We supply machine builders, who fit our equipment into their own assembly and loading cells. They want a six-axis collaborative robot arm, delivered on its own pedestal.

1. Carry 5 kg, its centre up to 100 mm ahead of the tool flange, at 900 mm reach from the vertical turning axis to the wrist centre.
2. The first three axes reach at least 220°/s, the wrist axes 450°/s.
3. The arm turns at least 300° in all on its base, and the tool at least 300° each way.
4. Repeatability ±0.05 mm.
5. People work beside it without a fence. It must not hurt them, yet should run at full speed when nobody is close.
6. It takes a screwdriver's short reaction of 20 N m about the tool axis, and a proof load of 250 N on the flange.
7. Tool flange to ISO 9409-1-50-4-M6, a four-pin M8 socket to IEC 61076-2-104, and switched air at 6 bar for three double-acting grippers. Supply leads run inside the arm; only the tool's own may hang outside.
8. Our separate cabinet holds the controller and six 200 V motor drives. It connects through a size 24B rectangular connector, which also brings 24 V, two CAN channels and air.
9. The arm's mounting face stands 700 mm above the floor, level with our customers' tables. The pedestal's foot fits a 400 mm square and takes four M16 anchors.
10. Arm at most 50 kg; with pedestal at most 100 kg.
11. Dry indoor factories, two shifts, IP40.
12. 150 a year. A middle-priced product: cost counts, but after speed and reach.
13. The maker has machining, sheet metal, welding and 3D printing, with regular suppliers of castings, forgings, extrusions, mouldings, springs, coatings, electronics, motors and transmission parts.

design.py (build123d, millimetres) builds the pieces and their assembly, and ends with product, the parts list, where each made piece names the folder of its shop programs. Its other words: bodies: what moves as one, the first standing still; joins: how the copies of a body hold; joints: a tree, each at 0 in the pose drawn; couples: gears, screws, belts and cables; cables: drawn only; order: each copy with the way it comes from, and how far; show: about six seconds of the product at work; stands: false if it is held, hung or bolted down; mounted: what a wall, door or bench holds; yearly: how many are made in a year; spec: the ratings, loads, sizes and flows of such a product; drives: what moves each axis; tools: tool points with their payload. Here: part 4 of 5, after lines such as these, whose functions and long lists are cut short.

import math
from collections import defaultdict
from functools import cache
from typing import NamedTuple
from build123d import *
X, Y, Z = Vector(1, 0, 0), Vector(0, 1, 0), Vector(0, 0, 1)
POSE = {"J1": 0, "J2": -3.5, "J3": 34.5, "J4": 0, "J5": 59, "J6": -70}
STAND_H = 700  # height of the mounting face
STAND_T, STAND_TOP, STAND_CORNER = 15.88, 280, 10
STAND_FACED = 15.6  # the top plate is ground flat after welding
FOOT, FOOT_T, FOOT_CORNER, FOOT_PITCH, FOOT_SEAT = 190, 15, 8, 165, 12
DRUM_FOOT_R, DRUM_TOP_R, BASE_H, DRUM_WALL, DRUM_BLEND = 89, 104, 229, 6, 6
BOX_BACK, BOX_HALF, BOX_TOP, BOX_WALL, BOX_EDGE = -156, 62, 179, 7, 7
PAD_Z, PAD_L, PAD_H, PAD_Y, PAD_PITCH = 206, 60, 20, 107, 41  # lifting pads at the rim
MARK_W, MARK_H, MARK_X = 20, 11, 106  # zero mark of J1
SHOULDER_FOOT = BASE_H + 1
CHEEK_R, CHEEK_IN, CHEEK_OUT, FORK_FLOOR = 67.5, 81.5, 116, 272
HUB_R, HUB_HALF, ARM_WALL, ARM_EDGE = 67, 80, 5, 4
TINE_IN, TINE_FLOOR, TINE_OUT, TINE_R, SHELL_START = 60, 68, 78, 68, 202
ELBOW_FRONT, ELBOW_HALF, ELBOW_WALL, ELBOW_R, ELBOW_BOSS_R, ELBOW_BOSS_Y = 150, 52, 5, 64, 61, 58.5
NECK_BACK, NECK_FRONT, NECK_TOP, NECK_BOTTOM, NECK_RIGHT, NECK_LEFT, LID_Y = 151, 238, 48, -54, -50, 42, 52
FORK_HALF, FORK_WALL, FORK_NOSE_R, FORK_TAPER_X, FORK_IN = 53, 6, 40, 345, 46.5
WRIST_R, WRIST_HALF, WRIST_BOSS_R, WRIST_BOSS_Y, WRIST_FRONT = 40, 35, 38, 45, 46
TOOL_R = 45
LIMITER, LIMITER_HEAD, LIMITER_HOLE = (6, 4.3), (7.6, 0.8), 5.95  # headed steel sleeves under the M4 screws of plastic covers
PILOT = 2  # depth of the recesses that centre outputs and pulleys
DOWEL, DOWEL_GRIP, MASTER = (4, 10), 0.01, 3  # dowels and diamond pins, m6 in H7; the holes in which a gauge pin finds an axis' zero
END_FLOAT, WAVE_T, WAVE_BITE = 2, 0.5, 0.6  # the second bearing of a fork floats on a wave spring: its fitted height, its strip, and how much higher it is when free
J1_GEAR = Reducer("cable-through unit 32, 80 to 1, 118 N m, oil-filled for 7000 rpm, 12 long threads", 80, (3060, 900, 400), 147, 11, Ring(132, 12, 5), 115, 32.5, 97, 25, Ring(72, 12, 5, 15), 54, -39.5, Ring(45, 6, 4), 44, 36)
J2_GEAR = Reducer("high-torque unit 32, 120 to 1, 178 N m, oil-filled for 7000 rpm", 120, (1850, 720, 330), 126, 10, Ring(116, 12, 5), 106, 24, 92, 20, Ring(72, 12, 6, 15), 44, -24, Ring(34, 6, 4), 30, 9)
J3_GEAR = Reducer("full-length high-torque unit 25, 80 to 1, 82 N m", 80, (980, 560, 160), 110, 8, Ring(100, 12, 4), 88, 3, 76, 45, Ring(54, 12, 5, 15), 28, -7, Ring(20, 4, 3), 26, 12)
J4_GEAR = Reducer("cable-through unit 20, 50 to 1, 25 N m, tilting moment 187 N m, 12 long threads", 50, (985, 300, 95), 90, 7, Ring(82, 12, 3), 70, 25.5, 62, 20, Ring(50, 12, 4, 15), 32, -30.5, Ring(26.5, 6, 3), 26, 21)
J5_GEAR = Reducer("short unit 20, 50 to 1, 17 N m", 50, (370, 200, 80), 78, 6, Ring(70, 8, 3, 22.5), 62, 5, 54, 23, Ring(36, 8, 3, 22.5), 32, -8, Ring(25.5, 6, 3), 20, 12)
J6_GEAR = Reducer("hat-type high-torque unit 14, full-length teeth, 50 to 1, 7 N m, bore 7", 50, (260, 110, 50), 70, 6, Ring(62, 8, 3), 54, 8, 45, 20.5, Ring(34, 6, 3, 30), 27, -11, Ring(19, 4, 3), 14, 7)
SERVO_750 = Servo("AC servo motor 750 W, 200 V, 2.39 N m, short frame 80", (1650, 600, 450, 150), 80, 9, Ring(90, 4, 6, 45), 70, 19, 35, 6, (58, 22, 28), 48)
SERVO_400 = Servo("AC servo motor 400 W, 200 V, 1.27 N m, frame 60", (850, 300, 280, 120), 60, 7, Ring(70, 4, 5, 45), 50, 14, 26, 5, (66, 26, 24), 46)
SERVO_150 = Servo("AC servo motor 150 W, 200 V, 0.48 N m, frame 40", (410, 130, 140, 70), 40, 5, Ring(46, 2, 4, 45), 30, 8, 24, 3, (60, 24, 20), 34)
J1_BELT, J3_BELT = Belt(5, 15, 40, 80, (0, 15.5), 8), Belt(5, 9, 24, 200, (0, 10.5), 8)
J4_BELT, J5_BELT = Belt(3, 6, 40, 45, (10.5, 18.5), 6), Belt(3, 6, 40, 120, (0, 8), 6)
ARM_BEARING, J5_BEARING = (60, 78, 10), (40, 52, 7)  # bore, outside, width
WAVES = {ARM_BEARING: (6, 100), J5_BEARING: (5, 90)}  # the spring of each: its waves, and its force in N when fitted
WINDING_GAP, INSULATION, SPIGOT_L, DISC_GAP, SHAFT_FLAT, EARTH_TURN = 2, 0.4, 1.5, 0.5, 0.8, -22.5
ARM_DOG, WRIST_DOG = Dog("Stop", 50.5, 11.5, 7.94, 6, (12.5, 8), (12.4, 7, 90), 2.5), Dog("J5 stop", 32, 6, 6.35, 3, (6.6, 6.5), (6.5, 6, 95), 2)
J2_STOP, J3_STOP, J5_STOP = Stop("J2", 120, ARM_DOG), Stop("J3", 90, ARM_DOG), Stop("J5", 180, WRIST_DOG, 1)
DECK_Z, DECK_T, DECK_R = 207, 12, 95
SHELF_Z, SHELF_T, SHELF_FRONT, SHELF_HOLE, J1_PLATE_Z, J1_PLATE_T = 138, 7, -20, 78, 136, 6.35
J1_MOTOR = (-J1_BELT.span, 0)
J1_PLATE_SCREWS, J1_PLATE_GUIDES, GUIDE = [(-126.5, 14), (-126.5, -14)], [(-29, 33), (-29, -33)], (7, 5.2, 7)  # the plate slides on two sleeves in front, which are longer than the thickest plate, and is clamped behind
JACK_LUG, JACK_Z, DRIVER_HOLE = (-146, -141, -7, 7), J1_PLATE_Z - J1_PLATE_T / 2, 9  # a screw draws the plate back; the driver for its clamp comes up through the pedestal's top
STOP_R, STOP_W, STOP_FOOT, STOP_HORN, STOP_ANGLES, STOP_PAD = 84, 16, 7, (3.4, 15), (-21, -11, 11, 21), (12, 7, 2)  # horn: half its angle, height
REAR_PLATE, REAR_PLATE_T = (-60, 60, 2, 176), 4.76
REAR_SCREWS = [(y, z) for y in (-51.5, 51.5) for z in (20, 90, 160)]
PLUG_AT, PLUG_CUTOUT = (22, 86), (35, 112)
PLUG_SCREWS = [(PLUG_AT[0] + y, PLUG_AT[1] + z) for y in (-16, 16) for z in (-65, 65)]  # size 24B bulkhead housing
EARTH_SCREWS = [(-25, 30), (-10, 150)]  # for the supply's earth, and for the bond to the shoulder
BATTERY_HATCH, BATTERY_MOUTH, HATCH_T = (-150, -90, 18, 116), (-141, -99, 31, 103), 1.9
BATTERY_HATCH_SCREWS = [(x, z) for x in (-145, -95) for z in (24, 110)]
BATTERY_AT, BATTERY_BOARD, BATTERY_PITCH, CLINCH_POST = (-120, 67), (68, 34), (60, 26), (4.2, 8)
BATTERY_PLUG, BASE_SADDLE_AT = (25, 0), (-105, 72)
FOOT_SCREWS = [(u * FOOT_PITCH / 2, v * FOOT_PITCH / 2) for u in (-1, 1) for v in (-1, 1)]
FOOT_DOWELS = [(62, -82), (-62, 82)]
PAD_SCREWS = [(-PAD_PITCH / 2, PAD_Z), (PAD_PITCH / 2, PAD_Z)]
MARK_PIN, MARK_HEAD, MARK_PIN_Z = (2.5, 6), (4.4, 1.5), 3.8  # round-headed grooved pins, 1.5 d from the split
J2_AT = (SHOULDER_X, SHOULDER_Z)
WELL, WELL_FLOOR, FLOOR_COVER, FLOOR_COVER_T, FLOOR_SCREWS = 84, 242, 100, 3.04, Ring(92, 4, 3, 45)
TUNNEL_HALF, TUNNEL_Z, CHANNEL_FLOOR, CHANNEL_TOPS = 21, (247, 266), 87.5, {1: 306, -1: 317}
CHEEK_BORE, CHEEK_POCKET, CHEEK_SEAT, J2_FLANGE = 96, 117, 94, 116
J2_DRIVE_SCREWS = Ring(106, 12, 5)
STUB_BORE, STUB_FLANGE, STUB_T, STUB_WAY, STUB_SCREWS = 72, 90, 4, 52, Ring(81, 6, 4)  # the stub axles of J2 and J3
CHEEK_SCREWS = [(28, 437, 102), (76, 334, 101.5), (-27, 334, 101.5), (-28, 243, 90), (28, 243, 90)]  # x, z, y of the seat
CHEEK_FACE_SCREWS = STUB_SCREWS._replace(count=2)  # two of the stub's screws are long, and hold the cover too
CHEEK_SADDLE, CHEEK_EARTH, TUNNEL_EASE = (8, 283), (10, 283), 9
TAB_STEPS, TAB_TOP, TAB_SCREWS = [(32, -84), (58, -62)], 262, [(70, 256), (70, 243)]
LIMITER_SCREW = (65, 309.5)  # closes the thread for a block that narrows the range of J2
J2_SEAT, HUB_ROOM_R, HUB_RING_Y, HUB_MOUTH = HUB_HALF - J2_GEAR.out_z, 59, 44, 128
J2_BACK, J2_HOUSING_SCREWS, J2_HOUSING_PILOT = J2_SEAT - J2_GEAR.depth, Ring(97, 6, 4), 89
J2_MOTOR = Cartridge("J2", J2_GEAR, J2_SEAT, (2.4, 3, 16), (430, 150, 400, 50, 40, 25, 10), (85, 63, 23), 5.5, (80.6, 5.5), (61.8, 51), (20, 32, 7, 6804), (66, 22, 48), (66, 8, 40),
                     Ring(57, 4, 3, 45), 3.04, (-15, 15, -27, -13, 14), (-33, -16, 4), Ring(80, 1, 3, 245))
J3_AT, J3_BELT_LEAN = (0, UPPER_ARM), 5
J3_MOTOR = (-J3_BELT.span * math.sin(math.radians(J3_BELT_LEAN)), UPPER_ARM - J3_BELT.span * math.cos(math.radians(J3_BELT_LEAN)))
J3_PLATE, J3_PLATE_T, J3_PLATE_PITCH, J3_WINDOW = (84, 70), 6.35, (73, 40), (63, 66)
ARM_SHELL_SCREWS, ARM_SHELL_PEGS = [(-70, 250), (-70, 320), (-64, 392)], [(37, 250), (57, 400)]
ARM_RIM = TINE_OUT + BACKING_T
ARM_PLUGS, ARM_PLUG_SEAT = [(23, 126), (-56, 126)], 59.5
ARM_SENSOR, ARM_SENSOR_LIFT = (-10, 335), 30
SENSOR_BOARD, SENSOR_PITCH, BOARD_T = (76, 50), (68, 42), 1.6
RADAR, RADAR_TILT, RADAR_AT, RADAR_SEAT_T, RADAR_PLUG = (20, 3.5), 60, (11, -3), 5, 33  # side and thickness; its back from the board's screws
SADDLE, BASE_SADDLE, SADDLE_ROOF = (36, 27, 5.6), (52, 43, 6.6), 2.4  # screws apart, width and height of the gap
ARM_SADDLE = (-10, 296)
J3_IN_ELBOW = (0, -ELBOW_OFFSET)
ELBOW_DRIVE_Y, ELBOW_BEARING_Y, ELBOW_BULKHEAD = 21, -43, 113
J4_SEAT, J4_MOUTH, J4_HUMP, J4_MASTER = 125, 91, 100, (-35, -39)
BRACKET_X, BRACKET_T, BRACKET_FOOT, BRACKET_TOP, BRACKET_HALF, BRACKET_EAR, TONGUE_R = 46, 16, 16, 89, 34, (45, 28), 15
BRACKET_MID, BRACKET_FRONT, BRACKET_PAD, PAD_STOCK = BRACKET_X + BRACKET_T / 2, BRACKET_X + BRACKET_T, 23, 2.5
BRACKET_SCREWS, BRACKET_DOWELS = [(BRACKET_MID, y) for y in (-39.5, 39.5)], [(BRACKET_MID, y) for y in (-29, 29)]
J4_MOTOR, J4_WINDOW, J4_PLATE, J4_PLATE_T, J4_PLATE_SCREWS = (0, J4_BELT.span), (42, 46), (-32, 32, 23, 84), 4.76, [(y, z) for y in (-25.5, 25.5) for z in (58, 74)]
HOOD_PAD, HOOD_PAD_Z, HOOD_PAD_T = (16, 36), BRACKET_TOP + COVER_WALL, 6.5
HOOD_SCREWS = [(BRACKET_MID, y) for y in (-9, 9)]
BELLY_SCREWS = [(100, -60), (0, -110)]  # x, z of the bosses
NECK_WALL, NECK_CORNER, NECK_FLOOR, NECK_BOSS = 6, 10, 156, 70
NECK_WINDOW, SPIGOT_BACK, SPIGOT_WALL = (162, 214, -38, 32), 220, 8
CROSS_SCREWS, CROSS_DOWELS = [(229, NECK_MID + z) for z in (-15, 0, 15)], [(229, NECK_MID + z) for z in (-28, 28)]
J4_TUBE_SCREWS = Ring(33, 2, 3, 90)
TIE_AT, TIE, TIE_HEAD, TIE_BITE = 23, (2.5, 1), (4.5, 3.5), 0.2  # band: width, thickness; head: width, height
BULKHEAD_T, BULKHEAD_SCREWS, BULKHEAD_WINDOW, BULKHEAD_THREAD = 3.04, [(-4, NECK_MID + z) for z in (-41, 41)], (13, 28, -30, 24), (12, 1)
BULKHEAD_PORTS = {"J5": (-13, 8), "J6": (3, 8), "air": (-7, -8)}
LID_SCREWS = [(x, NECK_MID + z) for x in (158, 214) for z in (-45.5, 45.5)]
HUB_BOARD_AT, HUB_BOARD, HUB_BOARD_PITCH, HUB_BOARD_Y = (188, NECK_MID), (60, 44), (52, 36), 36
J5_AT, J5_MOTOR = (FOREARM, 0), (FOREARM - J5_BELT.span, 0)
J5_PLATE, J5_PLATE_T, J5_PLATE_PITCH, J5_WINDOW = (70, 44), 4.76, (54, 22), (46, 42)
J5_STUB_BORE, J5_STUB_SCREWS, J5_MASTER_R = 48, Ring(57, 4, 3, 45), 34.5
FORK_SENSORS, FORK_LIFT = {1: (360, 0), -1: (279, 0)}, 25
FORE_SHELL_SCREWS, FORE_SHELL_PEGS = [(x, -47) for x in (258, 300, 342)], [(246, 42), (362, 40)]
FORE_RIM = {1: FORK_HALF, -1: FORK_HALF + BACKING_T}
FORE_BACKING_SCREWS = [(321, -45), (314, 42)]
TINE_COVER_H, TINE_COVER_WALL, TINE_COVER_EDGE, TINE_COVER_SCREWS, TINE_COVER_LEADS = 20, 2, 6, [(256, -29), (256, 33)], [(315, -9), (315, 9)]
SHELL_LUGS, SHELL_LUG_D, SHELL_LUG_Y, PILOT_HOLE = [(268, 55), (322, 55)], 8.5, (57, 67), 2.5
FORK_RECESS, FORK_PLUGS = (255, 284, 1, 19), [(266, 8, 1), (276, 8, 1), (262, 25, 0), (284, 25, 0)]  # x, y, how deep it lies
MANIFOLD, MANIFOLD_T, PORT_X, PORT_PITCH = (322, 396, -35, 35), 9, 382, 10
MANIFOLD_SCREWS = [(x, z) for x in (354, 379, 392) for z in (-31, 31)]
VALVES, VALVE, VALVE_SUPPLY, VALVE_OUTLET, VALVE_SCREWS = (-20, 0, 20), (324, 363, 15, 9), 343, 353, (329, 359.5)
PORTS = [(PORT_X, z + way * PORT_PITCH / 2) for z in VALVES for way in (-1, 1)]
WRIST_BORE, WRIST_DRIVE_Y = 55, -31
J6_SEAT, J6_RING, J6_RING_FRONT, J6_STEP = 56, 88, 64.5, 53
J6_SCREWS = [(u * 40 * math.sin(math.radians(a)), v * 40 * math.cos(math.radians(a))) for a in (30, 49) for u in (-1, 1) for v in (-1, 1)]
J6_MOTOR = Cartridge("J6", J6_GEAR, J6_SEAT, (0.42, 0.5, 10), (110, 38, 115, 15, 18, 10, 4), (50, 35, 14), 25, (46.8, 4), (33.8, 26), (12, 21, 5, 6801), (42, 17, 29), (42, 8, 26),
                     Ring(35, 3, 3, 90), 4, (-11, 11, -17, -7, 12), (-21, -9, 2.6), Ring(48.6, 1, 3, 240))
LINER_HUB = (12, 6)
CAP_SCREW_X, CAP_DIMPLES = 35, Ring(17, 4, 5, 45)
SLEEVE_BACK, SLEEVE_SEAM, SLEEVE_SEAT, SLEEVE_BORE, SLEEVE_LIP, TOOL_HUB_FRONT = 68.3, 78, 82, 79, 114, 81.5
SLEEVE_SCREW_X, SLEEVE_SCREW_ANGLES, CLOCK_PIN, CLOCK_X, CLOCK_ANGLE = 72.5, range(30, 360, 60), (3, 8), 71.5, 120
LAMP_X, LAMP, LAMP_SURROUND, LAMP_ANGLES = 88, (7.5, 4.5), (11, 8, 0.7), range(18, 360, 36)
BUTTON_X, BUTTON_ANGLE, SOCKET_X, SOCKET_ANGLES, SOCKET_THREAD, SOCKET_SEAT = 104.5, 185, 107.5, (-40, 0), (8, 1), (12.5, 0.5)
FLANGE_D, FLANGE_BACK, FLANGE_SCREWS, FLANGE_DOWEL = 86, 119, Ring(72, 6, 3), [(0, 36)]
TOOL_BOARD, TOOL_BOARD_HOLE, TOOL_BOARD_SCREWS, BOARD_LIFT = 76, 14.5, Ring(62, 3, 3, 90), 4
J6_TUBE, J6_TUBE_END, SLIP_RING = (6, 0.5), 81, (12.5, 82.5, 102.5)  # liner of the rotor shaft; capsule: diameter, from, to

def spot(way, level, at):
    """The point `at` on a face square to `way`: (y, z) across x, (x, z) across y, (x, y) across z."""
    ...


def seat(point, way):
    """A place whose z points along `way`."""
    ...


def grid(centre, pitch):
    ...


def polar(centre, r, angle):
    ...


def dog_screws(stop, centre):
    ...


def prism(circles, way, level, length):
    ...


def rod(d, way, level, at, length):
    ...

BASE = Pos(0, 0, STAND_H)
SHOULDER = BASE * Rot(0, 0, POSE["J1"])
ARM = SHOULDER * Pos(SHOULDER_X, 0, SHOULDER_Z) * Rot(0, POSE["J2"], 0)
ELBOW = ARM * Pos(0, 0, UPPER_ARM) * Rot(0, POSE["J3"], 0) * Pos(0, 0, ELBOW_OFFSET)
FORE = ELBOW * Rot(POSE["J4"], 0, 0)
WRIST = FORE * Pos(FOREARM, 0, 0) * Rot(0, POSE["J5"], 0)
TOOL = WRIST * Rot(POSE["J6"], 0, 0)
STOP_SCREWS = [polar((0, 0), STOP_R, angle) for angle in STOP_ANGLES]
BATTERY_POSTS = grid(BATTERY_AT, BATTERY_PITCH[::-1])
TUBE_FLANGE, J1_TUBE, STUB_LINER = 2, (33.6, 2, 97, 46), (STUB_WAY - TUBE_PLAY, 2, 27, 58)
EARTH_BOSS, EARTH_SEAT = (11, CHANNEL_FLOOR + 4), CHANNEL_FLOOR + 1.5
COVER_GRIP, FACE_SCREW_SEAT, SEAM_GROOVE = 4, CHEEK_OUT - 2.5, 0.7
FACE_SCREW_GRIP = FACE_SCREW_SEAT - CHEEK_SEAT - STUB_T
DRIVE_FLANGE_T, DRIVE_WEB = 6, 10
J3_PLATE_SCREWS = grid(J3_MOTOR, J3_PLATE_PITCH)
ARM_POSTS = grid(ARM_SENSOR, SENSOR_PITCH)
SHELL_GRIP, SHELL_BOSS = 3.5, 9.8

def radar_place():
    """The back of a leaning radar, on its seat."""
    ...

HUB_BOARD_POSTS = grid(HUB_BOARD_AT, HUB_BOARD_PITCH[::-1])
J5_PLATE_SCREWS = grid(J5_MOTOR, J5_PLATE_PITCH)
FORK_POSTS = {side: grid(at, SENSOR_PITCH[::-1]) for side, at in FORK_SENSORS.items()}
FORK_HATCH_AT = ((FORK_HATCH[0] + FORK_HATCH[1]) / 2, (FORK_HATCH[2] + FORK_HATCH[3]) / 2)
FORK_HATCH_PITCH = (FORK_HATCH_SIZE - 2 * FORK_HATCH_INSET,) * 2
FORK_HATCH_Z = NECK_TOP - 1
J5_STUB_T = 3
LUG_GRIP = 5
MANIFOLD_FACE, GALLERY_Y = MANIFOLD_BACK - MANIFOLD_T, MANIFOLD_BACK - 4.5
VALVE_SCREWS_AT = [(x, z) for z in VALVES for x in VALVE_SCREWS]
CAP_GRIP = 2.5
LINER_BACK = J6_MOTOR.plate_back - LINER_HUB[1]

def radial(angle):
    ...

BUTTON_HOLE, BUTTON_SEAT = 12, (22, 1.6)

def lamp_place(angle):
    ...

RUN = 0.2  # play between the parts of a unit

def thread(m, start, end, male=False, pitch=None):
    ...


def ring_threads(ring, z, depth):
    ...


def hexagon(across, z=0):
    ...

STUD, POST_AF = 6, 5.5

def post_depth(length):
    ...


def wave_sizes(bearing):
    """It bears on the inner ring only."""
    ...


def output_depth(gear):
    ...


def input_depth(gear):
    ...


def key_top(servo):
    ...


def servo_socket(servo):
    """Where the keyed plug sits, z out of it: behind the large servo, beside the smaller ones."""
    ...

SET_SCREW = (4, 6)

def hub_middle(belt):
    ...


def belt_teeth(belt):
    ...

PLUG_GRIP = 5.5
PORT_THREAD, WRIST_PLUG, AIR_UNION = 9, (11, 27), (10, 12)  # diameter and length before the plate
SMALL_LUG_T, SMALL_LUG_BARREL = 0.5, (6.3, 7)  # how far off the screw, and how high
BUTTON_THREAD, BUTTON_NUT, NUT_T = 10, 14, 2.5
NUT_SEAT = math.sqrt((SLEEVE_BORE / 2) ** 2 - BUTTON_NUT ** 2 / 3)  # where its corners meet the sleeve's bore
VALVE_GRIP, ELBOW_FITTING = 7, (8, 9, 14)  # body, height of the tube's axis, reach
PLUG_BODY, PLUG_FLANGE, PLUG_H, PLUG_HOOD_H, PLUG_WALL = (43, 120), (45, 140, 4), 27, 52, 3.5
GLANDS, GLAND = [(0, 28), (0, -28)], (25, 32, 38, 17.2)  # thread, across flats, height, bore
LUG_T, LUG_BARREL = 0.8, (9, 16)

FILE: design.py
def make_earth_lug():
    with BuildPart() as lug:
        add([prism([(0, 0, 4), (LUG_BARREL[0] + 1, 0, 1.8)], Z, 0, LUG_T), rod(4.4, X, LUG_BARREL[0], (0, 2.3), LUG_BARREL[1] - LUG_BARREL[0])])
        Hole(2.15)
    return lug.part


def make_cable_gland():
    m, across, height, bore = GLAND
    with BuildPart() as gland:
        add(rod(m, Z, -9, (0, 0), height + 9))
        fillet(gland.edges().sort_by(Axis.Z)[-1], 2.5)
        extrude(hexagon(across), amount=5)
        extrude(hexagon(across, 18), amount=height - 22)
        Hole(bore / 2)
    return gland.part


# ======== Assembly: where each copy sits, and in what order it comes ========
# Every screw in metal goes in with medium thread locker; those that pass through PC-ABS, which it would crack, have a dry nylon patch instead

HERE = Location()
PLACES, BODIES, BOUGHT, JOINS, ROTORS, COUPLES = defaultdict(list), defaultdict(list), {}, [], [], []


class Link(NamedTuple):
    """A moving body, and a frame on it in which parts are placed."""
    body: str
    frame: Location

    def at(self, place, body=None):
        return Link(body or self.body, self.frame * place)

    def point(self, *xyz):
        return [round(c, 3) for c in (self.frame * Pos(*xyz)).position]

    def way(self, way):
        return [round(c, 6) for c in (self.frame * Pos(way)).position - self.frame.position]

    def fit(self, piece, *places):
        """Books copies of a piece on this body, and returns their names."""
        names = []
        for place in places or [HERE]:
            PLACES[piece].append(self.frame * place)
            names.append(f"{piece}-{len(PLACES[piece])}")
        BODIES[self.body] += names
        return names

    def step(self, copies, way, travel):
        return [{"put": copies, "from": self.way(way), "travel": travel}]

    def put(self, piece, way, travel, *places, joined=None):
        copies = self.fit(piece, *places)
        JOINS.extend([copy, *joined] for copy in copies if joined)
        return self.step(copies, way, travel)

    def group(self, name, steps, way, travel):
        return [{"group": name, "steps": steps}, *self.step(["@" + name], way, travel)]

    def row(self, piece, way, level, at, travel=20, joined=None):
        """Copies that stand on one face."""
        return self.put(piece, way, travel, *[seat(spot(way, level, p), way) for p in at], joined=joined)

    def screws(self, m, length, way, level, at, kind="Cap screw", washer=False):
        standard, finish = SCREWS[kind]
        steps = []
        if washer:
            steps, level = self.row(buy(f"Washer M{m}", f"ISO7089 M{m}"), way, level, at, 5), level + WASHERS[m][2] * sum(way)
        return steps + self.row(buy(f"{kind} M{m}x{length}", f"{standard} M{m}x{length}", finish=finish), way, level, at, length + 2)

    def ring(self, ring, length, way, level, centre=(0, 0)):
        return self.screws(ring.m, length, way, level, ring.at(centre))

    def inner_ring(self, ring, length, way, level, centre=(0, 0)):
        """Screws inside a link: each goes in through the far bearing and across to its hole, and the key reaches it through that bearing."""
        steps = []
        for at in ring.at(centre):
            moves = (way * (length + 1), spot(way, 0, centre) - spot(way, 0, at), way * 110)
            steps.append({"put": self.screws(ring.m, length, way, level, [at])[0]["put"], "path": [self.way(move) for move in moves]})
        return steps


SCREWS = {"Cap screw": ("ISO4762", "blackened steel"), "Button screw": ("ISO7380", "blackened steel"), "Countersunk screw": ("ISO10642", "blackened steel"),
          "Set screw": ("ISO4026", "blackened steel"), "Stainless cap screw": ("ISO4762", "stainless steel"), "Stainless button screw": ("ISO7380", "stainless steel")}
WASHERS = {3: (7, 3.2, 0.5), 4: (9, 4.3, 0.8), 5: (10, 5.3, 1), 8: (24, 8.4, 2)}
M3_SUNK = 0.14  # how far a countersunk head lies under its face


def buy(piece, name, **more):
    BOUGHT[piece] = {"bought": name, **more}
    return piece


def first(*copies):
    return [{"put": [copy for names in copies for copy in names]}]


def rotor(name, link, frame):
    """A body that spins about the z of `frame` on `link`."""
    spinning = link.at(frame, name)
    ROTORS.append({"name": name, "type": "hinge", "on": link.body, "moves": name, "at": spinning.point(0, 0, 0), "axis": spinning.way(Z)})
    return spinning


PIN = buy("Clocking dowel", "ISO2338 {}x{}".format(*DOWEL))
DIAMOND = buy("Diamond pin", "diamond locating pin, shank {0} m6 x {1:g}, relieved head {0} f7 x {1:g}".format(DOWEL[0], DOWEL[1] / 2), material="hardened steel", finish="bright steel")
OUTPUTS = {}


def clocking_pin(joint, gear, piece):
    """It is pressed into the bare link, so that no force goes through the reducer's bearing; its head slides into the output."""
    return OUTPUTS[joint].row(DIAMOND, -Z, gear.out_z, gear.dowel, 35, joined=(f"{piece}-1", "press"))


def limiters(link, piece, length, way, level, at):
    """Steel sleeves in a plastic cover, which take the preload of its screws."""
    sleeve = buy(f"Compression limiter {length:g}", "headed compression limiter, steel sleeve for M4, {} x {} x {:g}".format(*LIMITER, length), material="steel", finish="zinc steel")
    return link.row(sleeve, way, level, at, 45, joined=(f"{piece}-1", "press"))


def reducer(joint, gear, housing, output_body, spinning, sense):
    """The three parts of a unit; sense says whether the joint turns its output about its +z or -z. The input turns the other way."""
    name = "strain wave reducer, " + gear.name
    rear = ring_threads(J2_HOUSING_SCREWS, -gear.depth, 10) if gear is J2_GEAR else []
    front, output = ring_threads(gear.end_screws, gear.end_z, input_depth(gear)), housing.at(Rot(0, 0, sense * POSE[joint]), output_body)
    parts = [(housing, "housing", "grey steel", rear), (output, "output", "bright steel", ring_threads(gear.out_screws, gear.out_z, -output_depth(gear))),
             (spinning, "input", "bright steel", front)]
    copies = [link.fit(buy(f"{joint} reducer {part}", name, material="alloy steel", finish=finish, grams=grams, threads=threads))[0] for (link, part, finish, threads), grams in zip(parts, gear.grams)]
    COUPLES.append({"follows": spinning.body, "drive": joint, "ratio": -sense * gear.ratio, "between": [copies[2], copies[1]], "unit": True})
    OUTPUTS[joint] = output
    return first(copies)


MOTORS = {}


def servo_motor(joint, servo, case, spinning):
    size, name = servo.name.split(",")[0].removeprefix("AC servo motor "), servo.name + ", with 24 V brake and absolute encoder"
    parts = [(case, "stator", "aluminium", "black paint"), (spinning, "rotor", "steel", "bright steel"), (case, "brake", "steel", "grey steel"), (case, "encoder", "PBT", "#a01818 plastic")]
    copies = [link.fit(buy(f"Servo {size} {part}", name, material=material, finish=finish, grams=grams))[0] for (link, part, material, finish), grams in zip(parts, servo.grams)]
    MOTORS[joint] = copies[:2]
    SOCKETS[joint] = case.at(servo_socket(servo))
    return copies


SOCKETS = {}


class Stage:
    """A belted axis: reducer with its pulley, servo with its pulley, and the belt. `unit` and `face` are the frames of reducer and servo on `link`."""

    def __init__(self, joint, link, output_body, gear, unit, servo, face, belt, sense):
        self.joint, self.gear, self.servo, self.belt = joint, gear, servo, belt
        self.unit, self.face = link.at(unit), link.at(face)
        axis, shaft = unit.z_axis.direction, face.z_axis.direction
        span = face.position - unit.position
        toward = (span - axis * span.dot(axis)).normalized()
        self.input = rotor(f"{joint} input", link, Location(Plane(origin=unit.position, x_dir=toward, z_dir=axis)))
        self.rotor = rotor(f"{joint} rotor", link, Location(Plane(origin=face.position, x_dir=toward, z_dir=shaft)))
        self.driven = self.input.at(Pos(0, 0, gear.end_z) * Rot(180, 0, 0))
        self.band = self.driven.at(Pos(0, 0, belt.middle), link.body)
        self.driver = self.rotor.at(Pos(0, 0, (axis * (gear.end_z - belt.middle) - span).dot(shaft)))
        self.steps = reducer(joint, gear, self.unit, output_body, self.input, sense)

    def reducer(self, length):
        """With its pulley screwed on."""
        ring, end = self.gear.end_screws, self.belt.toothed[1]
        return self.steps + self.driven.put(f"{self.joint} pulley", Z, 10) + self.driven.ring(ring, length, Z, end - (ring.m if self.belt is J5_BELT else 0))

    def motor(self, plate, place, length):
        """On its plate, with its pulley."""
        servo, belt = self.servo, self.belt
        set_screw = thread(SET_SCREW[0], (key_top(servo) + RUN, 0, hub_middle(belt)), (key_top(servo) + SET_SCREW[1], 0, hub_middle(belt)))
        flanges = "one flange" if belt is J1_BELT else "two flanges"
        pulley = buy(f"Motor pulley {belt.pitch}M-{belt.teeth}T", f"timing pulley HTD {belt.pitch}M, {belt.teeth} teeth, {belt.width} mm belt, bore {servo.shaft}, keyway, {flanges}",
                     material="aluminium 6061", finish="aluminium", threads=[set_screw])
        steps = first(servo_motor(self.joint, servo, self.face, self.rotor)) + self.face.step(plate.fit(*place), Z, servo.shaft_l + 2)
        steps += self.face.ring(servo.screws, length, -Z, -servo.flange_t) + self.driver.put(pulley, Z, servo.shaft_l)
        self.pulley = steps[-1]["put"][0]
        return steps + self.driver.screws(*SET_SCREW, X, key_top(servo) + SET_SCREW[1], [(0, hub_middle(belt))], "Set screw")

    def close(self):
        belt, teeth = self.belt, belt_teeth(self.belt)
        name = f"timing belt round-tooth {belt.pitch} mm, {belt.width} wide, endless, {teeth * belt.pitch} long, {teeth} teeth"
        copy = self.band.fit(buy(f"{self.joint} belt", name, material="rubber", finish="black rubber", flexible=True))
        COUPLES.append({"follows": self.rotor.body, "drive": self.input.body, "between": [self.pulley, f"{self.joint} pulley-1"], "belt": copy[0]})
        return [{"put": copy, "in_place": "wound"}]  # the endless belt is slipped over the pulleys, and the motor drawn back to tension it


def bearing(name, sizes, outer, inner_body, housing, way):
    sold = f"BEARING {sizes[3]}" if len(sizes) > 3 else "thin section bearing {} x {} x {}, radial, 2RS, clearance C3".format(*sizes)
    rings = [link.fit(buy(f"{name} {ring} ring", sold, material="bearing steel", finish="bright steel"))[0] for link, ring in ((outer, "outer"), (outer.at(HERE, inner_body), "inner"))]
    JOINS.append([rings[0], housing, "press"])
    return outer.step(rings, way, 40)


def stub(joint, on, sizes, reach):
    """A stub axle with its wave spring. The bearing's inner ring slides on it, so the reducer alone locates the link."""
    (inside, outside), (waves, newtons) = wave_sizes(sizes), WAVES[sizes]
    sold = f"wave spring washer {outside} x {inside} x {WAVE_T}, {waves} waves, {END_FLOAT + WAVE_BITE:g} high, {newtons} N at {END_FLOAT}"
    spring = buy(f"Wave spring {sizes[0]}", sold, material="spring steel", finish="bright steel", flexible=True)
    axle = first(on.fit(f"{joint} stub axle")) + on.put(spring, -Z, 15, Pos(0, 0, -reach - WAVE_BITE / 2))
    return on.group(f"{joint} stub axle", axle, Z, 40)


def buffers(stop, link, level, centre, piece):
    size = stop.size
    pad = buy(f"{size.name} buffer", "polyurethane buffer {} x {}, {} Shore A".format(*size.buffer), material="TPU", finish="yellow plastic")
    return link.row(pad, stop.side * Y, level - stop.side * size.groove[1], [polar(centre, size.r, angle) for angle in stop.ends], 10, joined=(piece, "glue"))


def dog(stop, fork, level, centre):
    """It lies in the groove while the link goes in, and its screws draw it against the tine."""
    left_face = max(level, level - stop.side * stop.size.t)
    return fork.put(f"{stop.size.name} dog", stop.side * Y, 10, seat(spot(Y, left_face, centre), -Y) * Rot(0, 0, stop.dog))


def bonded(link):
    """An earth lug on its serrated washer; z = 0 of the link is the bare metal."""
    washer = buy("Lock washer", "serrated lock washer DIN 6798 A4.3", material="spring steel", finish="zinc steel")
    steps = link.put(washer, Z, 5) + link.put(buy("Earth lug", "crimp ring terminal M4 for 2.5 mm2, earth", material="copper", finish="tin"), Z, 5, Pos(0, 0, LUG_T))
    return steps + link.screws(4, 6, Z, 2 * LUG_T, [(0, 0)], "Stainless cap screw")


def standoffs(link, length, way, level, at):
    threads = [thread(3, (0, 0, 0), (0, 0, -STUD), True), thread(3, (0, 0, length), (0, 0, length - post_depth(length)))]
    piece = buy(f"Standoff M3x{length}", f"brass spacer bolt M3, {length} high, stud {STUD}, tapped {post_depth(length)} deep", material="brass", finish="brass", threads=threads)
    return link.row(piece, way, level, at, STUD + 2)


def board(link, piece, way, level, centre, posts, turn=0, length=8):
    """A board on its posts, parts outward."""
    return link.put(piece, way, 15, seat(spot(way, level, centre), way) * Rot(0, 0, turn)) + link.screws(3, length, way, level + BOARD_T * sum(way), posts)


RADARS = []


def sensor(link, way, level, centre, posts, turn, length):
    """A sensor board on its two seats, each with a leaning radar."""
    place, steps = seat(spot(way, level, centre), way) * Rot(0, 0, turn), []
    radar = buy("Radar", "24 GHz radar module {0} x {0}, 3.3 V 80 mA, UART, 120 degree field".format(RADAR[0]), material="FR4", finish="black plastic", grams=3)
    for angle in (180, 0):
        end = link.at(place * Rot(0, 0, angle) * Pos(SENSOR_PITCH[0] / 2, 0))
        steps += end.put("Radar seat", Z, 10)
        RADARS.append(end.at(radar_place()))
        steps += RADARS[-1].put(radar, Z, 5, joined=(steps[-1]["put"][0], "glue"))
    return steps + board(link, "Sensor board", way, level, centre, posts, turn, length)


base, shoulder, arm, elbow = Link("base", BASE), Link("shoulder", SHOULDER), Link("upper arm", ARM), Link("elbow", ELBOW)
fore, wrist, tool = Link("forearm", FORE), Link("wrist", WRIST), Link("tool end", TOOL)
SIDES = {1: "Left", -1: "Right"}
MARK = buy("Zero mark pin", "grooved pin {} x {}, round head, steel, ISO 8746".format(*MARK_PIN), material="mild steel", finish="zinc steel")
J3_PLATE_PLACE = seat(spot(Y, TINE_FLOOR, J3_MOTOR), Y)
J1 = Stage("J1", base, shoulder.body, J1_GEAR, Pos(0, 0, DECK_Z), SERVO_750, Pos(*J1_MOTOR, J1_PLATE_Z - J1_PLATE_T), J1_BELT, 1)
J3 = Stage("J3", arm, elbow.body, J3_GEAR, seat(spot(Y, TINE_FLOOR + J3_GEAR.flange_t, J3_AT), -Y), SERVO_400, J3_PLATE_PLACE * Rot(0, 0, -90), J3_BELT, -1)
J4 = Stage("J4", elbow, fore.body, J4_GEAR, seat(X * J4_SEAT, X), SERVO_150, seat(spot(X, BRACKET_FRONT, J4_MOTOR), X), J4_BELT, 1)
J5 = Stage("J5", fore, wrist.body, J5_GEAR, seat(spot(Y, -FORK_HALF - J5_GEAR.flange_t, J5_AT), Y), SERVO_150, seat(spot(Y, -FORK_HALF, J5_MOTOR), -Y), J5_BELT, 1)
PLUG_FACE = BOX_BACK - REAR_PLATE_T
plug = base.at(seat(spot(X, PLUG_FACE, PLUG_AT), -X))
earth, bond = (base.at(seat(spot(X, BOX_BACK, at), X) * Rot(0, 0, turn)) for at, turn in zip(EARTH_SCREWS, (90, -90)))
shoulder_earth = shoulder.at(seat(spot(Y, EARTH_SEAT, CHEEK_EARTH), Y) * Rot(0, 0, 90))
motor2, motor6, end = arm.at(seat(Vector(), Y) * Rot(0, 0, 180)), wrist.at(seat(Vector(), X)), tool.at(seat(Vector(), X))
ports = {name: fore.at(seat(spot(X, SPIGOT_BACK - BULKHEAD_T, at), -X)) for name, at in BULKHEAD_PORTS.items()}


def earth_lug(motor, on):
    return on.at(Pos(*motor.earth.at()[0], motor.back - SMALL_LUG_T) * Rot(0, 0, EARTH_TURN) * Rot(180, 0, 0))


def j1_stop(link):
    return link.put("J1 stop", Z, 30) + link.screws(6, 20, Z, STOP_FOOT + 0.02, STOP_SCREWS, "Countersunk screw")


def saddle(link, piece):
    """z = 0 of the link is its seat."""
    pitch = (SADDLE if piece == "Cable saddle" else BASE_SADDLE)[0]
    return link.put(piece, Z, 12) + link.screws(3, 8, Z, COVER_GRIP, [(way * pitch / 2, 0) for way in (-1, 1)])


def cartridge(motor, on, unit, output_body, sense, lengths):
    """lengths: of the screws in the shaft and through the brake."""
    joint, gear, (torque, holding, amps) = motor.joint, motor.gear, motor.ratings
    spinning, housing, shaft, lug = rotor(f"{joint} rotor", on, HERE), f"{joint} housing-1", f"{joint} rotor shaft-1", earth_lug(motor, on)
    servo = f"frameless torque motor {motor.stator[0]} x {motor.stator[2]}, bore {motor.rotor[1]}, {torque} N m, 7000 rpm, wound for 200 V, potted, with thermistor"
    brake = f"spring-applied brake {holding} N m, 24 V, bore {motor.bearing[0]} with flat, {motor.brake[0]} x {motor.brake[1]}"
    encoder = f"hollow-shaft absolute encoder {motor.encoder[0]} x {motor.encoder[1]}, bore {motor.bearing[0]} with flat, 19 bit, multi-turn"
    parts = [("motor stator", servo, "steel", "copper"), ("motor rotor", servo, "steel", "grey steel"), ("brake", brake, "steel", "zinc steel"), ("brake disc", brake, "steel", "black"),
             ("encoder", encoder, "PBT", "#a01818 plastic"), ("encoder ring", encoder, "steel", "grey steel"),
             ("plug", f"keyed hybrid connector with cable clamp, 3 poles and earth 250 V {amps} A, 8 signal contacts behind a barrier", "PA6", "white plastic")]
    stator, magnets, brake, disc, encoder, ring, plug = [buy(f"{joint} {part}", name, material=material, finish=finish, grams=grams) for (part, name, material, finish), grams in zip(parts, motor.grams)]
    drive = reducer(joint, gear, unit, output_body, spinning.at(Pos(0, 0, motor.seat)), sense) + spinning.put(f"{joint} rotor shaft", -Z, 10) + spinning.ring(gear.end_screws, lengths[0], -Z, motor.stack_at)
    drive += spinning.put(magnets, -Z, 80, joined=(shaft, "glue"))
    steps = first(on.fit(f"{joint} housing")) + bearing(f"{joint} rotor bearing", motor.bearing, on.at(Pos(0, 0, motor.back + PILOT)), spinning.body, housing, Z)
    steps += on.row(buy("Small lock washer", "serrated lock washer DIN 6798 A3.2", material="spring steel", finish="zinc steel"), -Z, motor.back, motor.earth.at(), 5)
    steps += lug.put(buy("Angled earth lug", "crimp ring terminal M3 for 1 mm2, bent 90 degrees, earth", material="copper", finish="tin"), Z, 10) + lug.screws(3, 5, Z, SMALL_LUG_T, [(0, 0)], "Stainless cap screw")
    steps += on.put(buy(f"{joint} winding sleeve", f"insulating sleeve, aramid laminate {INSULATION} mm, class H", material="phenolic laminate", finish="#e8dcb0 plastic"), Z, 50, joined=(housing, "glue"))
    steps += on.put(stator, Z, 50, joined=(housing, "glue")) + on.group(f"{joint} drive", drive, Z, 90)
    steps += on.ring(J2_HOUSING_SCREWS, 55, -Z, motor.back) if motor is J2_MOTOR else unit.ring(gear.flange_screws, 12, Z, gear.flange_t)
    MOTORS[joint] = [f"{stator}-1", f"{magnets}-1"]
    steps += on.step(on.fit(brake) + spinning.fit(disc), -Z, 35) + on.step(on.fit(encoder) + spinning.fit(ring), -Z, 12)
    JOINS.extend([f"{piece}-1", shaft, "glue"] for piece in (f"{joint} rotor bearing inner ring", disc, ring))
    steps += on.put("J2 end plate", -Z, 10, Pos(0, 0, motor.plate_back)) if motor is J2_MOTOR else on.put("Liner plate", -Z, 10)
    return steps + on.ring(motor.screws, lengths[1], -Z, motor.plate_back) + on.put(plug, -Z, 10) + on.screws(3, 8, -Z, motor.plate_back - PLUG_GRIP, motor.plug_screws)


def build_pedestal():
    floor = Link("base", HERE)
    return (first(floor.fit("Pedestal foot"))
            + floor.put("Pedestal column", Z, 20, Pos(0, 0, STAND_T), joined=("Pedestal foot-1", "weld"))
            + floor.put("Pedestal top", Z, 20, Pos(0, 0, STAND_H - STAND_FACED), joined=("Pedestal column-1", "weld"))
            + base.row(buy("Dowel", "ISO2338 6x20"), Z, -10, FOOT_DOWELS, joined=("Pedestal top-1", "press")))


def build_base():
    """The J1 belt is tensioned on the pedestal, with the connector plate off."""
    steps = first(base.fit("Base")) + base.group("J1 reducer", J1.reducer(25), Z, 100) + J1.unit.ring(J1_GEAR.flange_screws, 20, Z, J1_GEAR.flange_t)
    steps += saddle(base.at(seat(spot(Y, BOX_HALF - BOX_WALL, BASE_SADDLE_AT), -Y) * Rot(0, 0, 90)), "Harness saddle")
    motor = J1.motor(base, ("J1 motor plate", Pos(0, 0, J1_PLATE_Z - J1_PLATE_T)), 16)
    steps += J1.close() + base.group("J1 motor", motor, -Z, 180)
    steps += base.row(buy("Guide sleeve", "spacer sleeve {} x {} x {}".format(*GUIDE), material="steel", finish="zinc steel"), -Z, J1_PLATE_Z, J1_PLATE_GUIDES, 10)
    steps += base.screws(5, 16, -Z, J1_PLATE_Z - GUIDE[2], J1_PLATE_GUIDES, washer=True) + base.screws(3, 16, -X, JACK_LUG[0], [(0, JACK_Z)])
    steps += base.screws(5, 16, -Z, J1_PLATE_Z - J1_PLATE_T, J1_PLATE_SCREWS, washer=True)
    stop = base.at(Pos(0, 0, DECK_Z) * Rot(0, 0, 180))
    steps += j1_stop(stop)
    for side in SIDES:
        flank = stop.at(Rot(0, 0, side * STOP_HORN[0]))
        steps += flank.row(buy("Stop pad", "polyurethane pad {} x {} x {}, 90 Shore A".format(*STOP_PAD), material="TPU", finish="yellow plastic"), side * Y, 0,
                           [(STOP_R, STOP_HORN[1] - STOP_PAD[1] / 2)], 4, joined=("J1 stop-1", "glue"))
    steps += base.row(MARK, X, MARK_X, [(0, BASE_H - MARK_PIN_Z)], joined=("Base-1", "press"))
    for side in SIDES:
        steps += base.screws(4, 6, side * Y, side * PAD_Y, PAD_SCREWS, "Stainless button screw")
    steps = base.group("base", steps, Z, 30)
    washer = buy("Base washer", "large washer ISO7093 M8, 24 x 2", material="stainless steel", finish="stainless steel")
    return steps + base.row(washer, Z, FOOT_SEAT, FOOT_SCREWS, 10) + base.screws(8, 25, Z, FOOT_SEAT + WASHERS[8][2], FOOT_SCREWS, "Stainless cap screw")


def close_base():
    hatch = first(base.fit("Battery hatch", seat(Y * (HATCH_T - BOX_HALF), -Y)))
    posts = [seat(spot(Y, -BOX_HALF, at), Y) for at in BATTERY_POSTS]
    hatch += base.put(buy("Clinch standoff", f"STANDOFF M3x{CLINCH_POST[1]}"), -Y, 10, *posts, joined=("Battery hatch-1", "press"))  # clinched: their flush heads swage into the sheet
    hatch += board(base, "Battery board", Y, CLINCH_POST[1] - BOX_HALF, BATTERY_AT, BATTERY_POSTS, 90)
    steps = base.group("battery hatch", hatch, -Y, 30) + base.screws(3, 6, -Y, -BOX_HALF, BATTERY_HATCH_SCREWS, "Button screw")
    plate = first(base.fit("Connector plate", seat(X * PLUG_FACE, X)))
    plate += bonded(earth) + bonded(bond)
    steps += base.group("connector plate", plate, -X, 20) + base.screws(4, 12, -X, PLUG_FACE, REAR_SCREWS)
    name, top = "rectangular connector size 24B, modular, 500 V 16 A, with air module", PLUG_H + PLUG_HOOD_H
    parts = [("housing", "aluminium", "#c4c4c4 paint", 150, []), ("insert", "PC", "grey plastic", 160, []), ("lever", "stainless steel", "stainless steel", 20, []),
             ("hood", "aluminium", "#c4c4c4 paint", 260, [thread(GLAND[0], (u, v, top), (u, v, top - 10), pitch=1.5) for u, v in GLANDS])]
    housing, insert, lever, hood = [plug.fit(buy(f"Connector {part}", name, material=material, finish=finish, grams=grams, threads=threads))[0] for part, material, finish, grams, threads in parts]
    steps += plug.step([housing, insert, lever, *plug.fit("Connector lever", Rot(0, 0, 180))], Z, 20) + base.screws(4, 8, -X, PLUG_FACE - PLUG_FLANGE[2], PLUG_SCREWS)
    gland = buy("Cable gland", "cable gland M25 x 1.5 for 17 mm cable", material="PA6", finish="black plastic", threads=[thread(GLAND[0], (0, 0, 0), (0, 0, -9), True, 1.5)])
    steps += base.row(buy("Driver hole plug", f"rubber push-in plug for {DRIVER_HOLE} mm hole", material="rubber NBR", finish="black rubber"), -Z, -STAND_FACED, J1_PLATE_SCREWS, 12, joined=("Pedestal top-1", "press"))
    return steps + plug.step([hood], Z, 20) + plug.row(gland, Z, top, GLANDS)

def build_shoulder():
    steps = first(shoulder.fit("Shoulder")) + clocking_pin("J1", J1_GEAR, "Shoulder") + j1_stop(shoulder.at(Pos(0, 0, SHOULDER_FOOT) * Rot(180, 0, 0)))
    steps += shoulder.row(MARK, X, MARK_X, [(0, SHOULDER_FOOT + MARK_PIN_Z)], joined=("Shoulder-1", "press"))
    steps += shoulder.screws(8, 16, -Y, CHEEK_IN, [LIMITER_SCREW], "Stainless cap screw") + bonded(shoulder_earth)
    steps = shoulder.group("shoulder", steps, Z, 40) + shoulder.ring(J1_GEAR.out_screws, 20, Z, WELL_FLOOR)
    steps += shoulder.put("J1 cable tube", Z, 140, Pos(0, 0, WELL_FLOOR), joined=("Shoulder-1", "glue"))
    return steps + shoulder.put("Floor cover", Z, 20, Pos(0, 0, FORK_FLOOR - FLOOR_COVER_T)) + shoulder.screws(3, 8, Z, FORK_FLOOR, FLOOR_SCREWS.at(), "Button screw")


def build_upper_arm():
    unit = arm.at(seat(Y * J2_SEAT, Y))
    steps = first(arm.fit("Upper arm")) + bearing("J2 bearing", ARM_BEARING, arm.at(seat(-Y * HUB_HALF, Y)), shoulder.body, "Upper arm-1", -Z)
    steps += arm.group("J2 cartridge", cartridge(J2_MOTOR, motor2, unit, shoulder.body, -1, (40, 40)), Y, 170) + unit.ring(J2_GEAR.flange_screws, 20, Z, J2_GEAR.flange_t)
    steps += buffers(J2_STOP, arm, -HUB_HALF, (0, 0), "Upper arm-1") + dog(J2_STOP, shoulder, -CHEEK_IN, J2_AT)
    for side in SIDES:
        steps += arm.screws(4, 6, side * Y, side * (ARM_PLUG_SEAT + 2.5), ARM_PLUGS, "Button screw")
    steps = arm.group("upper arm", steps, Z, 150)
    drive, axle = (shoulder.at(seat(spot(Y, side * CHEEK_SEAT, J2_AT), side * Y)) for side in SIDES)
    steps += drive.group("J2 drive flange", first(drive.fit("J2 drive flange")) + clocking_pin("J2", J2_GEAR, "J2 drive flange"), Z, 30)
    steps += drive.ring(J2_DRIVE_SCREWS, 16, Z, DRIVE_FLANGE_T) + drive.ring(J2_GEAR.out_screws, 20, Z, HUB_HALF - CHEEK_SEAT + DRIVE_WEB)
    steps += stub("J2", axle, ARM_BEARING, CHEEK_SEAT - HUB_HALF) + axle.screws(4, 16, Z, STUB_T, [(u, v) for u, v in STUB_SCREWS.at() if abs(v) > 1])
    steps += shoulder.screws(6, 20, -Y, -CHEEK_SEAT, dog_screws(J2_STOP, J2_AT))
    return steps + axle.put("Stub liner", Z, 35, Pos(0, 0, STUB_T - TUBE_FLANGE), joined=("J2 stub axle-1", "glue"))


def build_elbow():
    steps = first(elbow.fit("Elbow")) + clocking_pin("J3", J3_GEAR, "Elbow") + bearing("J3 bearing", ARM_BEARING, elbow.at(seat(spot(Y, -ELBOW_BOSS_Y, J3_IN_ELBOW), Y)), arm.body, "Elbow-1", -Z)
    steps += elbow.group("J4 reducer", J4.reducer(25), X, 95) + J4.unit.ring(J4_GEAR.flange_screws, 12, Z, J4_GEAR.flange_t)
    steps += elbow.row(PIN, Z, BRACKET_FOOT - DOWEL[1] / 2, BRACKET_DOWELS, 40, joined=("Elbow-1", "press"))
    motor = elbow.group("J4 motor", J4.motor(elbow, ("J4 motor plate", seat(X * BRACKET_FRONT, X)), 10), X, 110)
    bracket = first(elbow.fit("J4 motor bracket")) + motor + elbow.screws(4, 12, X, BRACKET_FRONT + J4_PLATE_T, J4_PLATE_SCREWS, washer=True)
    steps += elbow.group("J4 bracket", bracket, Z, 80) + elbow.screws(5, 20, Z, BRACKET_EAR[1], BRACKET_SCREWS) + J4.close()
    steps += buffers(J3_STOP, elbow, -ELBOW_BOSS_Y, J3_IN_ELBOW, "Elbow-1") + dog(J3_STOP, arm, -TINE_IN, J3_AT)
    belly = first(elbow.fit("Belly cover")) + [step for x, z in BELLY_SCREWS for step in limiters(elbow, "Belly cover", SHELL_GRIP, -Z, z, [(x, 0)])]
    steps += elbow.group("belly cover", belly, -Z, 130)
    for x, z in BELLY_SCREWS:
        steps += elbow.screws(4, 10, -Z, z - SHELL_GRIP, [(x, 0)])
    steps = arm.group("elbow", steps, Z, 180)
    steps += arm.group("J3 reducer", J3.reducer(16), Y, 60) + J3.unit.ring(J3_GEAR.flange_screws, 16, -Z, 0)
    steps += elbow.inner_ring(J3_GEAR.out_screws, 20, -Y, ELBOW_DRIVE_Y, J3_IN_ELBOW)
    axle = arm.at(seat(spot(Y, -TINE_FLOOR, J3_AT), -Y))
    steps += stub("J3", axle, ARM_BEARING, TINE_FLOOR - ELBOW_BOSS_Y) + axle.ring(STUB_SCREWS, 12, Z, STUB_T) + arm.screws(6, 16, -Y, -TINE_FLOOR, dog_screws(J3_STOP, J3_AT))
    steps += axle.put("Stub liner", Z, 35, Pos(0, 0, STUB_T - TUBE_FLANGE), joined=("J3 stub axle-1", "glue"))
    steps += arm.group("J3 motor", J3.motor(arm, ("J3 motor plate", J3_PLATE_PLACE), 12), Y, 130)
    return steps + J3.close() + arm.screws(4, 14, Y, TINE_FLOOR + J3_PLATE_T, J3_PLATE_SCREWS, washer=True)


def build_forearm():
    steps = fore.group("neck", first(fore.fit("Neck")) + clocking_pin("J4", J4_GEAR, "Neck"), X, 20) + fore.ring(J4_GEAR.out_screws, 20, X, NECK_FLOOR)
    steps += fore.put("J4 cable tube", X, 200, seat(X * NECK_FLOOR, X)) + fore.ring(J4_TUBE_SCREWS, 10, X, NECK_FLOOR + TUBE_FLANGE)
    fork = first(fore.fit("Forearm fork")) + fore.put("Plug plate", -X, 10, seat(X * (SPIGOT_BACK - BULKHEAD_T), X)) + fore.screws(3, 8, -X, SPIGOT_BACK - BULKHEAD_T, BULKHEAD_SCREWS)
    threads = [thread(BULKHEAD_THREAD[0], (0, 0, 0), (0, 0, -PORT_THREAD), True, BULKHEAD_THREAD[1])]
    plugs = buy("Wrist plug", "keyed push-pull hybrid connector, panel thread M12 x 1, 250 V 4 A, earth 10 A, 8 signal contacts", material="brass", finish="nickel", grams=16, threads=threads)
    union = buy("Air union", "push-in bulkhead union M12 x 1, 4 mm tube, 10 bar", material="brass", finish="nickel", threads=threads)
    for name, port in ports.items():
        fork += port.put(union if name == "air" else plugs, Z, 12)
    steps += fore.group("fork", fork, X, 55)
    for way, level in ((Y, NECK_LEFT), (-Y, NECK_RIGHT)):
        steps += fore.row(buy("Pull dowel", "extractable dowel pin ISO 8735 6 x 14", material="steel", finish="bright steel"), way, level - 14 * way.Y, CROSS_DOWELS, 16, joined=("Forearm fork-1", "press"))
        steps += fore.screws(5, 14, way, level, CROSS_SCREWS)
    hand = first(wrist.fit("Wrist body")) + clocking_pin("J5", J5_GEAR, "Wrist body")
    hand += bearing("J5 bearing", J5_BEARING, wrist.at(seat(Y * WRIST_BOSS_Y, -Y)), fore.body, "Wrist body-1", -Z) + wrist.put("Wrist cap", -X, 110)
    for side in SIDES:
        hand += wrist.screws(3, 8, side * Z, side * (WRIST_R + CAP_GRIP), [(CAP_SCREW_X, 0)])
    hand += buffers(J5_STOP, wrist, WRIST_BOSS_Y, (0, 0), "Wrist body-1") + dog(J5_STOP, fore, FORK_IN, J5_AT)
    steps += fore.group("wrist", hand, X, 110) + fore.group("J5 reducer", J5.reducer(10), -Y, 35) + J5.unit.ring(J5_GEAR.flange_screws, 12, -Z, 0)
    steps += fore.screws(WRIST_DOG.m, 12, Y, FORK_HALF - M3_SUNK, dog_screws(J5_STOP, J5_AT), "Countersunk screw")
    axle = fore.at(seat(spot(Y, FORK_HALF, J5_AT), Y))
    steps += wrist.inner_ring(J5_GEAR.out_screws, 12, Y, WRIST_DRIVE_Y) + stub("J5", axle, J5_BEARING, FORK_HALF - WRIST_BOSS_Y) + axle.ring(J5_STUB_SCREWS, 8, Z, J5_STUB_T)
    steps += fore.group("J5 motor", J5.motor(J5.face, ("J5 motor plate",), 10), -Y, 115)
    return steps + J5.close() + fore.screws(3, 10, -Y, -FORK_HALF - J5_PLATE_T, J5_PLATE_SCREWS, washer=True)


def build_j6():
    steps = cartridge(J6_MOTOR, motor6, motor6.at(Pos(0, 0, J6_SEAT)), tool.body, 1, (25, 35)) + motor6.put("J6 cable tube", Z, 110)
    steps += motor6.screws(3, 3, Y, J6_TUBE[0] / 2 + 3, [(0, LINER_BACK + LINER_HUB[1] / 2)], "Set screw")
    return motor6.group("J6 cartridge", steps, Z, 85) + motor6.screws(3, 25, Z, J6_RING_FRONT, J6_SCREWS)


def around_sleeve(angle, r, z):
    return end.at(Location(Plane(origin=radial(angle) * r + Z * z, z_dir=radial(angle), x_dir=radial(angle + 90))))


def build_tool_end():
    level, name = TOOL_HUB_FRONT + BOARD_LIFT, "capsule slip ring 12.5 x 20, 6 ways, 2 A"
    hub = first(end.fit("Tool hub")) + around_sleeve(CLOCK_ANGLE, SLEEVE_SEAT / 2 - 4.4, CLOCK_X).put(buy("Sleeve pin", "ISO2338 {}x{}".format(*CLOCK_PIN)), Z, 8, joined=("Tool hub-1", "press"))
    steps = end.group("tool hub", hub + clocking_pin("J6", J6_GEAR, "Tool hub"), Z, 15) + end.ring(J6_GEAR.out_screws, 12, Z, TOOL_HUB_FRONT)
    steps += end.step(end.fit(buy("Slip ring housing", name, material="ABS", finish="black plastic", grams=5)) + motor6.fit(buy("Slip ring rotor", name, material="brass", finish="brass", grams=2)), Z, 25)
    steps += end.row(buy("Board spacer", f"spacer sleeve 6 x 3.2 x {BOARD_LIFT}", material="PA6", finish="white plastic"), Z, TOOL_HUB_FRONT, TOOL_BOARD_SCREWS.at(), 5)
    # A rubber grommet turns the slip ring's housing with the board, and lets the board come off
    steps += end.put("Tool board", Z, 25, Pos(0, 0, level)) + end.screws(3, 10, Z, level + BOARD_T, TOOL_BOARD_SCREWS.at())
    steps += end.put(buy("Grommet", f"rubber grommet {SLIP_RING[0]} x {TOOL_BOARD_HOLE} for {BOARD_T} mm", material="rubber NBR", finish="black rubber"), Z, 25, Pos(0, 0, level))
    JOINS.extend([["Slip ring housing-1", "Grommet-1", "press"], ["Slip ring rotor-1", "J6 cable tube-1", "glue"]])
    flange = first(end.fit("Tool flange")) + end.put(DIAMOND, -Z, 8, seat(spot(Z, FLANGE_BACK, *FLANGE_DOWEL), -Z) * Rot(0, 0, 90), joined=("Tool flange-1", "press"))
    sleeve = first(end.fit("Tool sleeve")) + end.group("tool flange", flange, Z, 18) + end.ring(FLANGE_SCREWS, 10, -Z, SLEEVE_LIP)
    for angle in LAMP_ANGLES:
        sleeve += end.at(lamp_place(angle)).put("Lamp window", Z, 8, joined=("Tool sleeve-1", "glue"))
    button = "push button 12 mm, closed while held, two separate contacts, 24 V 0.2 A"
    sleeve += around_sleeve(BUTTON_ANGLE, TOOL_R - BUTTON_SEAT[1], BUTTON_X).put(
        buy("Guide button", button, material="aluminium", finish="#202024 paint", threads=[thread(BUTTON_HOLE, (0, 0, 0), (0, 0, -BUTTON_THREAD), True, 0.75)]), Z, 20)
    sleeve += around_sleeve(BUTTON_ANGLE, NUT_SEAT, BUTTON_X).put(buy("Button nut", "panel nut M12 x 0.75", material="brass", finish="nickel", threads=[thread(BUTTON_HOLE, (0, 0, 0), (0, 0, -NUT_T), pitch=0.75)]), -Z, 15)
    for angle, piece, sold, length in zip(SOCKET_ANGLES, ("Tool socket", "Blanking plug"), ("circular socket M8 to IEC 61076-2-104, 4 pins, 30 V 3 A, front mount M8 x 1", "slotted blanking plug M8 x 1"), (9, 5)):
        threads = [thread(SOCKET_THREAD[0], (0, 0, 0), (0, 0, -length), True, SOCKET_THREAD[1])]
        sleeve += around_sleeve(angle, TOOL_R - SOCKET_SEAT[1], SOCKET_X).put(buy(piece, sold, material="brass", finish="blackened steel", threads=threads), Z, 12)
    steps += end.group("tool sleeve", sleeve, Z, 40)
    for angle in SLEEVE_SCREW_ANGLES:
        steps += around_sleeve(angle, TOOL_R, SLEEVE_SCREW_X).screws(3, 10, Z, -M3_SUNK, [(0, 0)], "Countersunk screw")
    return steps


air_inlet = fore.at(Pos(VALVE_SUPPLY, GALLERY_Y, MANIFOLD[3]))


def fit_valves():
    steps = first(fore.fit("Valve manifold")) + fore.screws(5, 5, X, MANIFOLD[1], [(GALLERY_Y, z) for _, z in PORTS], "Set screw")
    JOINS.extend([copy, "Valve manifold-1", "glue"] for copy in steps[-1]["put"])  # thread sealant shuts the cross drillings
    steps += fore.row(buy("Port plug", "screw plug M5 with seal", material="brass", finish="nickel", threads=[thread(5, (0, 0, 0), (0, 0, -2.8), True)]), -Y, MANIFOLD_FACE, PORTS, 6)
    steps += air_inlet.put(buy("Air elbow", "miniature push-in elbow M6, 4 mm tube, 10 bar", material="brass", finish="nickel", threads=[thread(6, (0, 0, 0), (0, 0, -4), True)]), Z, 8)
    steps += fore.row(buy("Solenoid valve", "miniature pneumatic solenoid valve 4/2, free exhaust, manifold mount with gasket, 7 bar, 24 V 1 W", material="PBT", finish="grey plastic", grams=14), -Y, MANIFOLD_FACE, [(0, z) for z in VALVES], 10)
    steps += fore.screws(3, 12, -Y, MANIFOLD_FACE - VALVE_GRIP, VALVE_SCREWS_AT)
    steps += fore.put(buy("Valve plug rail", "plug rail for three valve coils, 24 V, common plus, with 4-core lead", material="PBT", finish="black plastic", grams=6), -X, 5, seat(Y * MANIFOLD_FACE, -Y), joined=("Solenoid valve-2", "press"))
    backing = fore.put("Forearm backing", -Y, 30, seat(-Y * FORK_HALF, -Y)) + fore.screws(3, 6, -Y, -FORE_RIM[-1], FORE_BACKING_SCREWS, "Button screw")
    return backing + standoffs(fore, FORK_LIFT, -Y, -FORK_HALF, MANIFOLD_SCREWS) + fore.group("valve block", steps, -Y, 20) + fore.screws(3, 14, -Y, MANIFOLD_FACE, MANIFOLD_SCREWS, "Stainless cap screw")


def fit_electrics():
    steps = saddle(shoulder.at(seat(spot(Y, -CHANNEL_FLOOR, CHEEK_SADDLE), -Y)), "Harness saddle") + saddle(arm.at(seat(spot(Y, -TINE_FLOOR, ARM_SADDLE), -Y)), "Cable saddle")
    steps += fore.put("Tine cover", Y, 30) + fore.screws(3, 10, Y, FORK_HALF + COVER_GRIP, TINE_COVER_SCREWS) + standoffs(fore, FORK_LIFT - RADAR_SEAT_T, -Y, -FORK_HALF, FORK_POSTS[-1])
    for side in SIDES:
        way = side * Y
        steps += arm.put("Upper arm backing", way, 45, seat(Y * max(side * TINE_OUT, side * ARM_RIM), -Y))
        steps += standoffs(arm, ARM_SENSOR_LIFT - RADAR_SEAT_T, way, side * TINE_FLOOR, ARM_POSTS) + sensor(arm, way, side * (TINE_FLOOR + ARM_SENSOR_LIFT), ARM_SENSOR, ARM_POSTS, 90 + 90 * side, 12)
        steps += sensor(fore, way, side * (FORK_HALF + FORK_LIFT), FORK_SENSORS[side], FORK_POSTS[side], -90, 35 if side > 0 else 12)
    tie = fore.fit(buy("Cable tie", f"cable tie 100 x {TIE[0]}, polyamide, 80 N", material="PA6", finish="black plastic", flexible=True), seat(X * (NECK_FLOOR + TIE_AT), X))
    JOINS.append([tie[0], "J4 cable tube-1", "tie"])
    steps += [{"put": tie, "in_place": "tied"}]
    lid = first(fore.fit("Neck lid")) + fore.put("Hub board", -Y, 15, seat(spot(Y, HUB_BOARD_Y, HUB_BOARD_AT), -Y) * Rot(0, 0, 90))
    lid += fore.row(buy("Board screw", "TAPPING 2.9x9.5"), -Y, HUB_BOARD_Y - BOARD_T, HUB_BOARD_POSTS, 12)
    return steps + fore.group("neck lid", lid, Y, 30) + fore.screws(3, 10, Y, NECK_LEFT + COVER_GRIP, LID_SCREWS)


def fit_covers():
    steps = elbow.put("Hood", Z, 110) + elbow.put("Hood pad", Z, 15, Pos(HOOD_SCREWS[0][0], 0, HOOD_PAD_Z)) + elbow.screws(4, 12, Z, HOOD_PAD_Z + 2, HOOD_SCREWS)
    steps += fore.put("Forearm hatch", Z, 10, Pos(*FORK_HATCH_AT, FORK_HATCH_Z)) + fore.screws(3, 6, Z, FORK_HATCH_Z + HATCH_T, grid(FORK_HATCH_AT, FORK_HATCH_PITCH), "Button screw")
    steps += fore.screws(3, 5, Z, NECK_TOP - 1, [(x, y) for x, y, _ in FORK_PLUGS], "Button screw")
    sleeved = first(shoulder.fit("Right cheek cover")) + limiters(shoulder, "Right cheek cover", FACE_SCREW_GRIP, -Y, -CHEEK_SEAT - STUB_T, CHEEK_FACE_SCREWS.at(J2_AT))
    for side, hand in SIDES.items():
        way = side * Y
        steps += shoulder.put("Left cheek cover", way, 60) if side > 0 else shoulder.group("right cheek cover", sleeved, way, 60)
        for x, z, y in CHEEK_SCREWS:
            steps += shoulder.screws(3, 10, way, side * (y + COVER_GRIP), [(x, z)], "Stainless cap screw")
        steps += arm.put(f"{hand} upper arm shell", way, 45) + arm.screws(3, 10, way, side * (ARM_RIM + SHELL_GRIP), ARM_SHELL_SCREWS)
        steps += fore.put(f"{hand} forearm shell", way, 55) + fore.screws(3, 10, way, side * (FORE_RIM[side] + SHELL_GRIP), FORE_SHELL_SCREWS)
        if side > 0:
            steps += fore.row(buy("Shell screw", "TAPPING 2.9x13", finish="blackened steel"), -Y, SHELL_LUG_Y[1] - LUG_GRIP, SHELL_LUGS, 22)
    return steps + shoulder.screws(3, 10, -Y, TAB_STEPS[1][1] - COVER_GRIP, TAB_SCREWS) + shoulder.screws(4, 30, -Y, -FACE_SCREW_SEAT, CHEEK_FACE_SCREWS.at(J2_AT), "Stainless button screw")


ORDER = [step for build in (build_pedestal, build_base, build_shoulder, build_upper_arm, build_elbow, build_forearm, build_j6, build_tool_end, fit_valves, fit_electrics, close_base, fit_covers) for step in build()]


# ======== Harness ========
# All but the two cables behind the base run inside
# The motor leads are loose fine-stranded ETFE cores and shielded pairs in an open braid, which twist far more readily than a jacketed cable. The plugs on the boards' leads are left out
# The harness is clamped only at three saddles, at the motors' plugs and at the tie of the bus behind J4, and lies loose between them, so that each joint's twist spreads over the whole run:
# 0.4 m through J1, 0.45 m through J2, 0.55 m through J3 and J4 with a loop in the elbow, and 0.3 m through J5.

BEND = 3.3  # radius of the bends, in cable diameters, unless a cable is given its own
MOTOR_CABLE, BUS_CABLE, AIR_TUBE, EARTH_WIRE = "#e06a10 rubber", "#7040a0 rubber", "#40a0e0 plastic", "#90c020 plastic"
WIRED = 6.5  # where the wires leave an upright plug
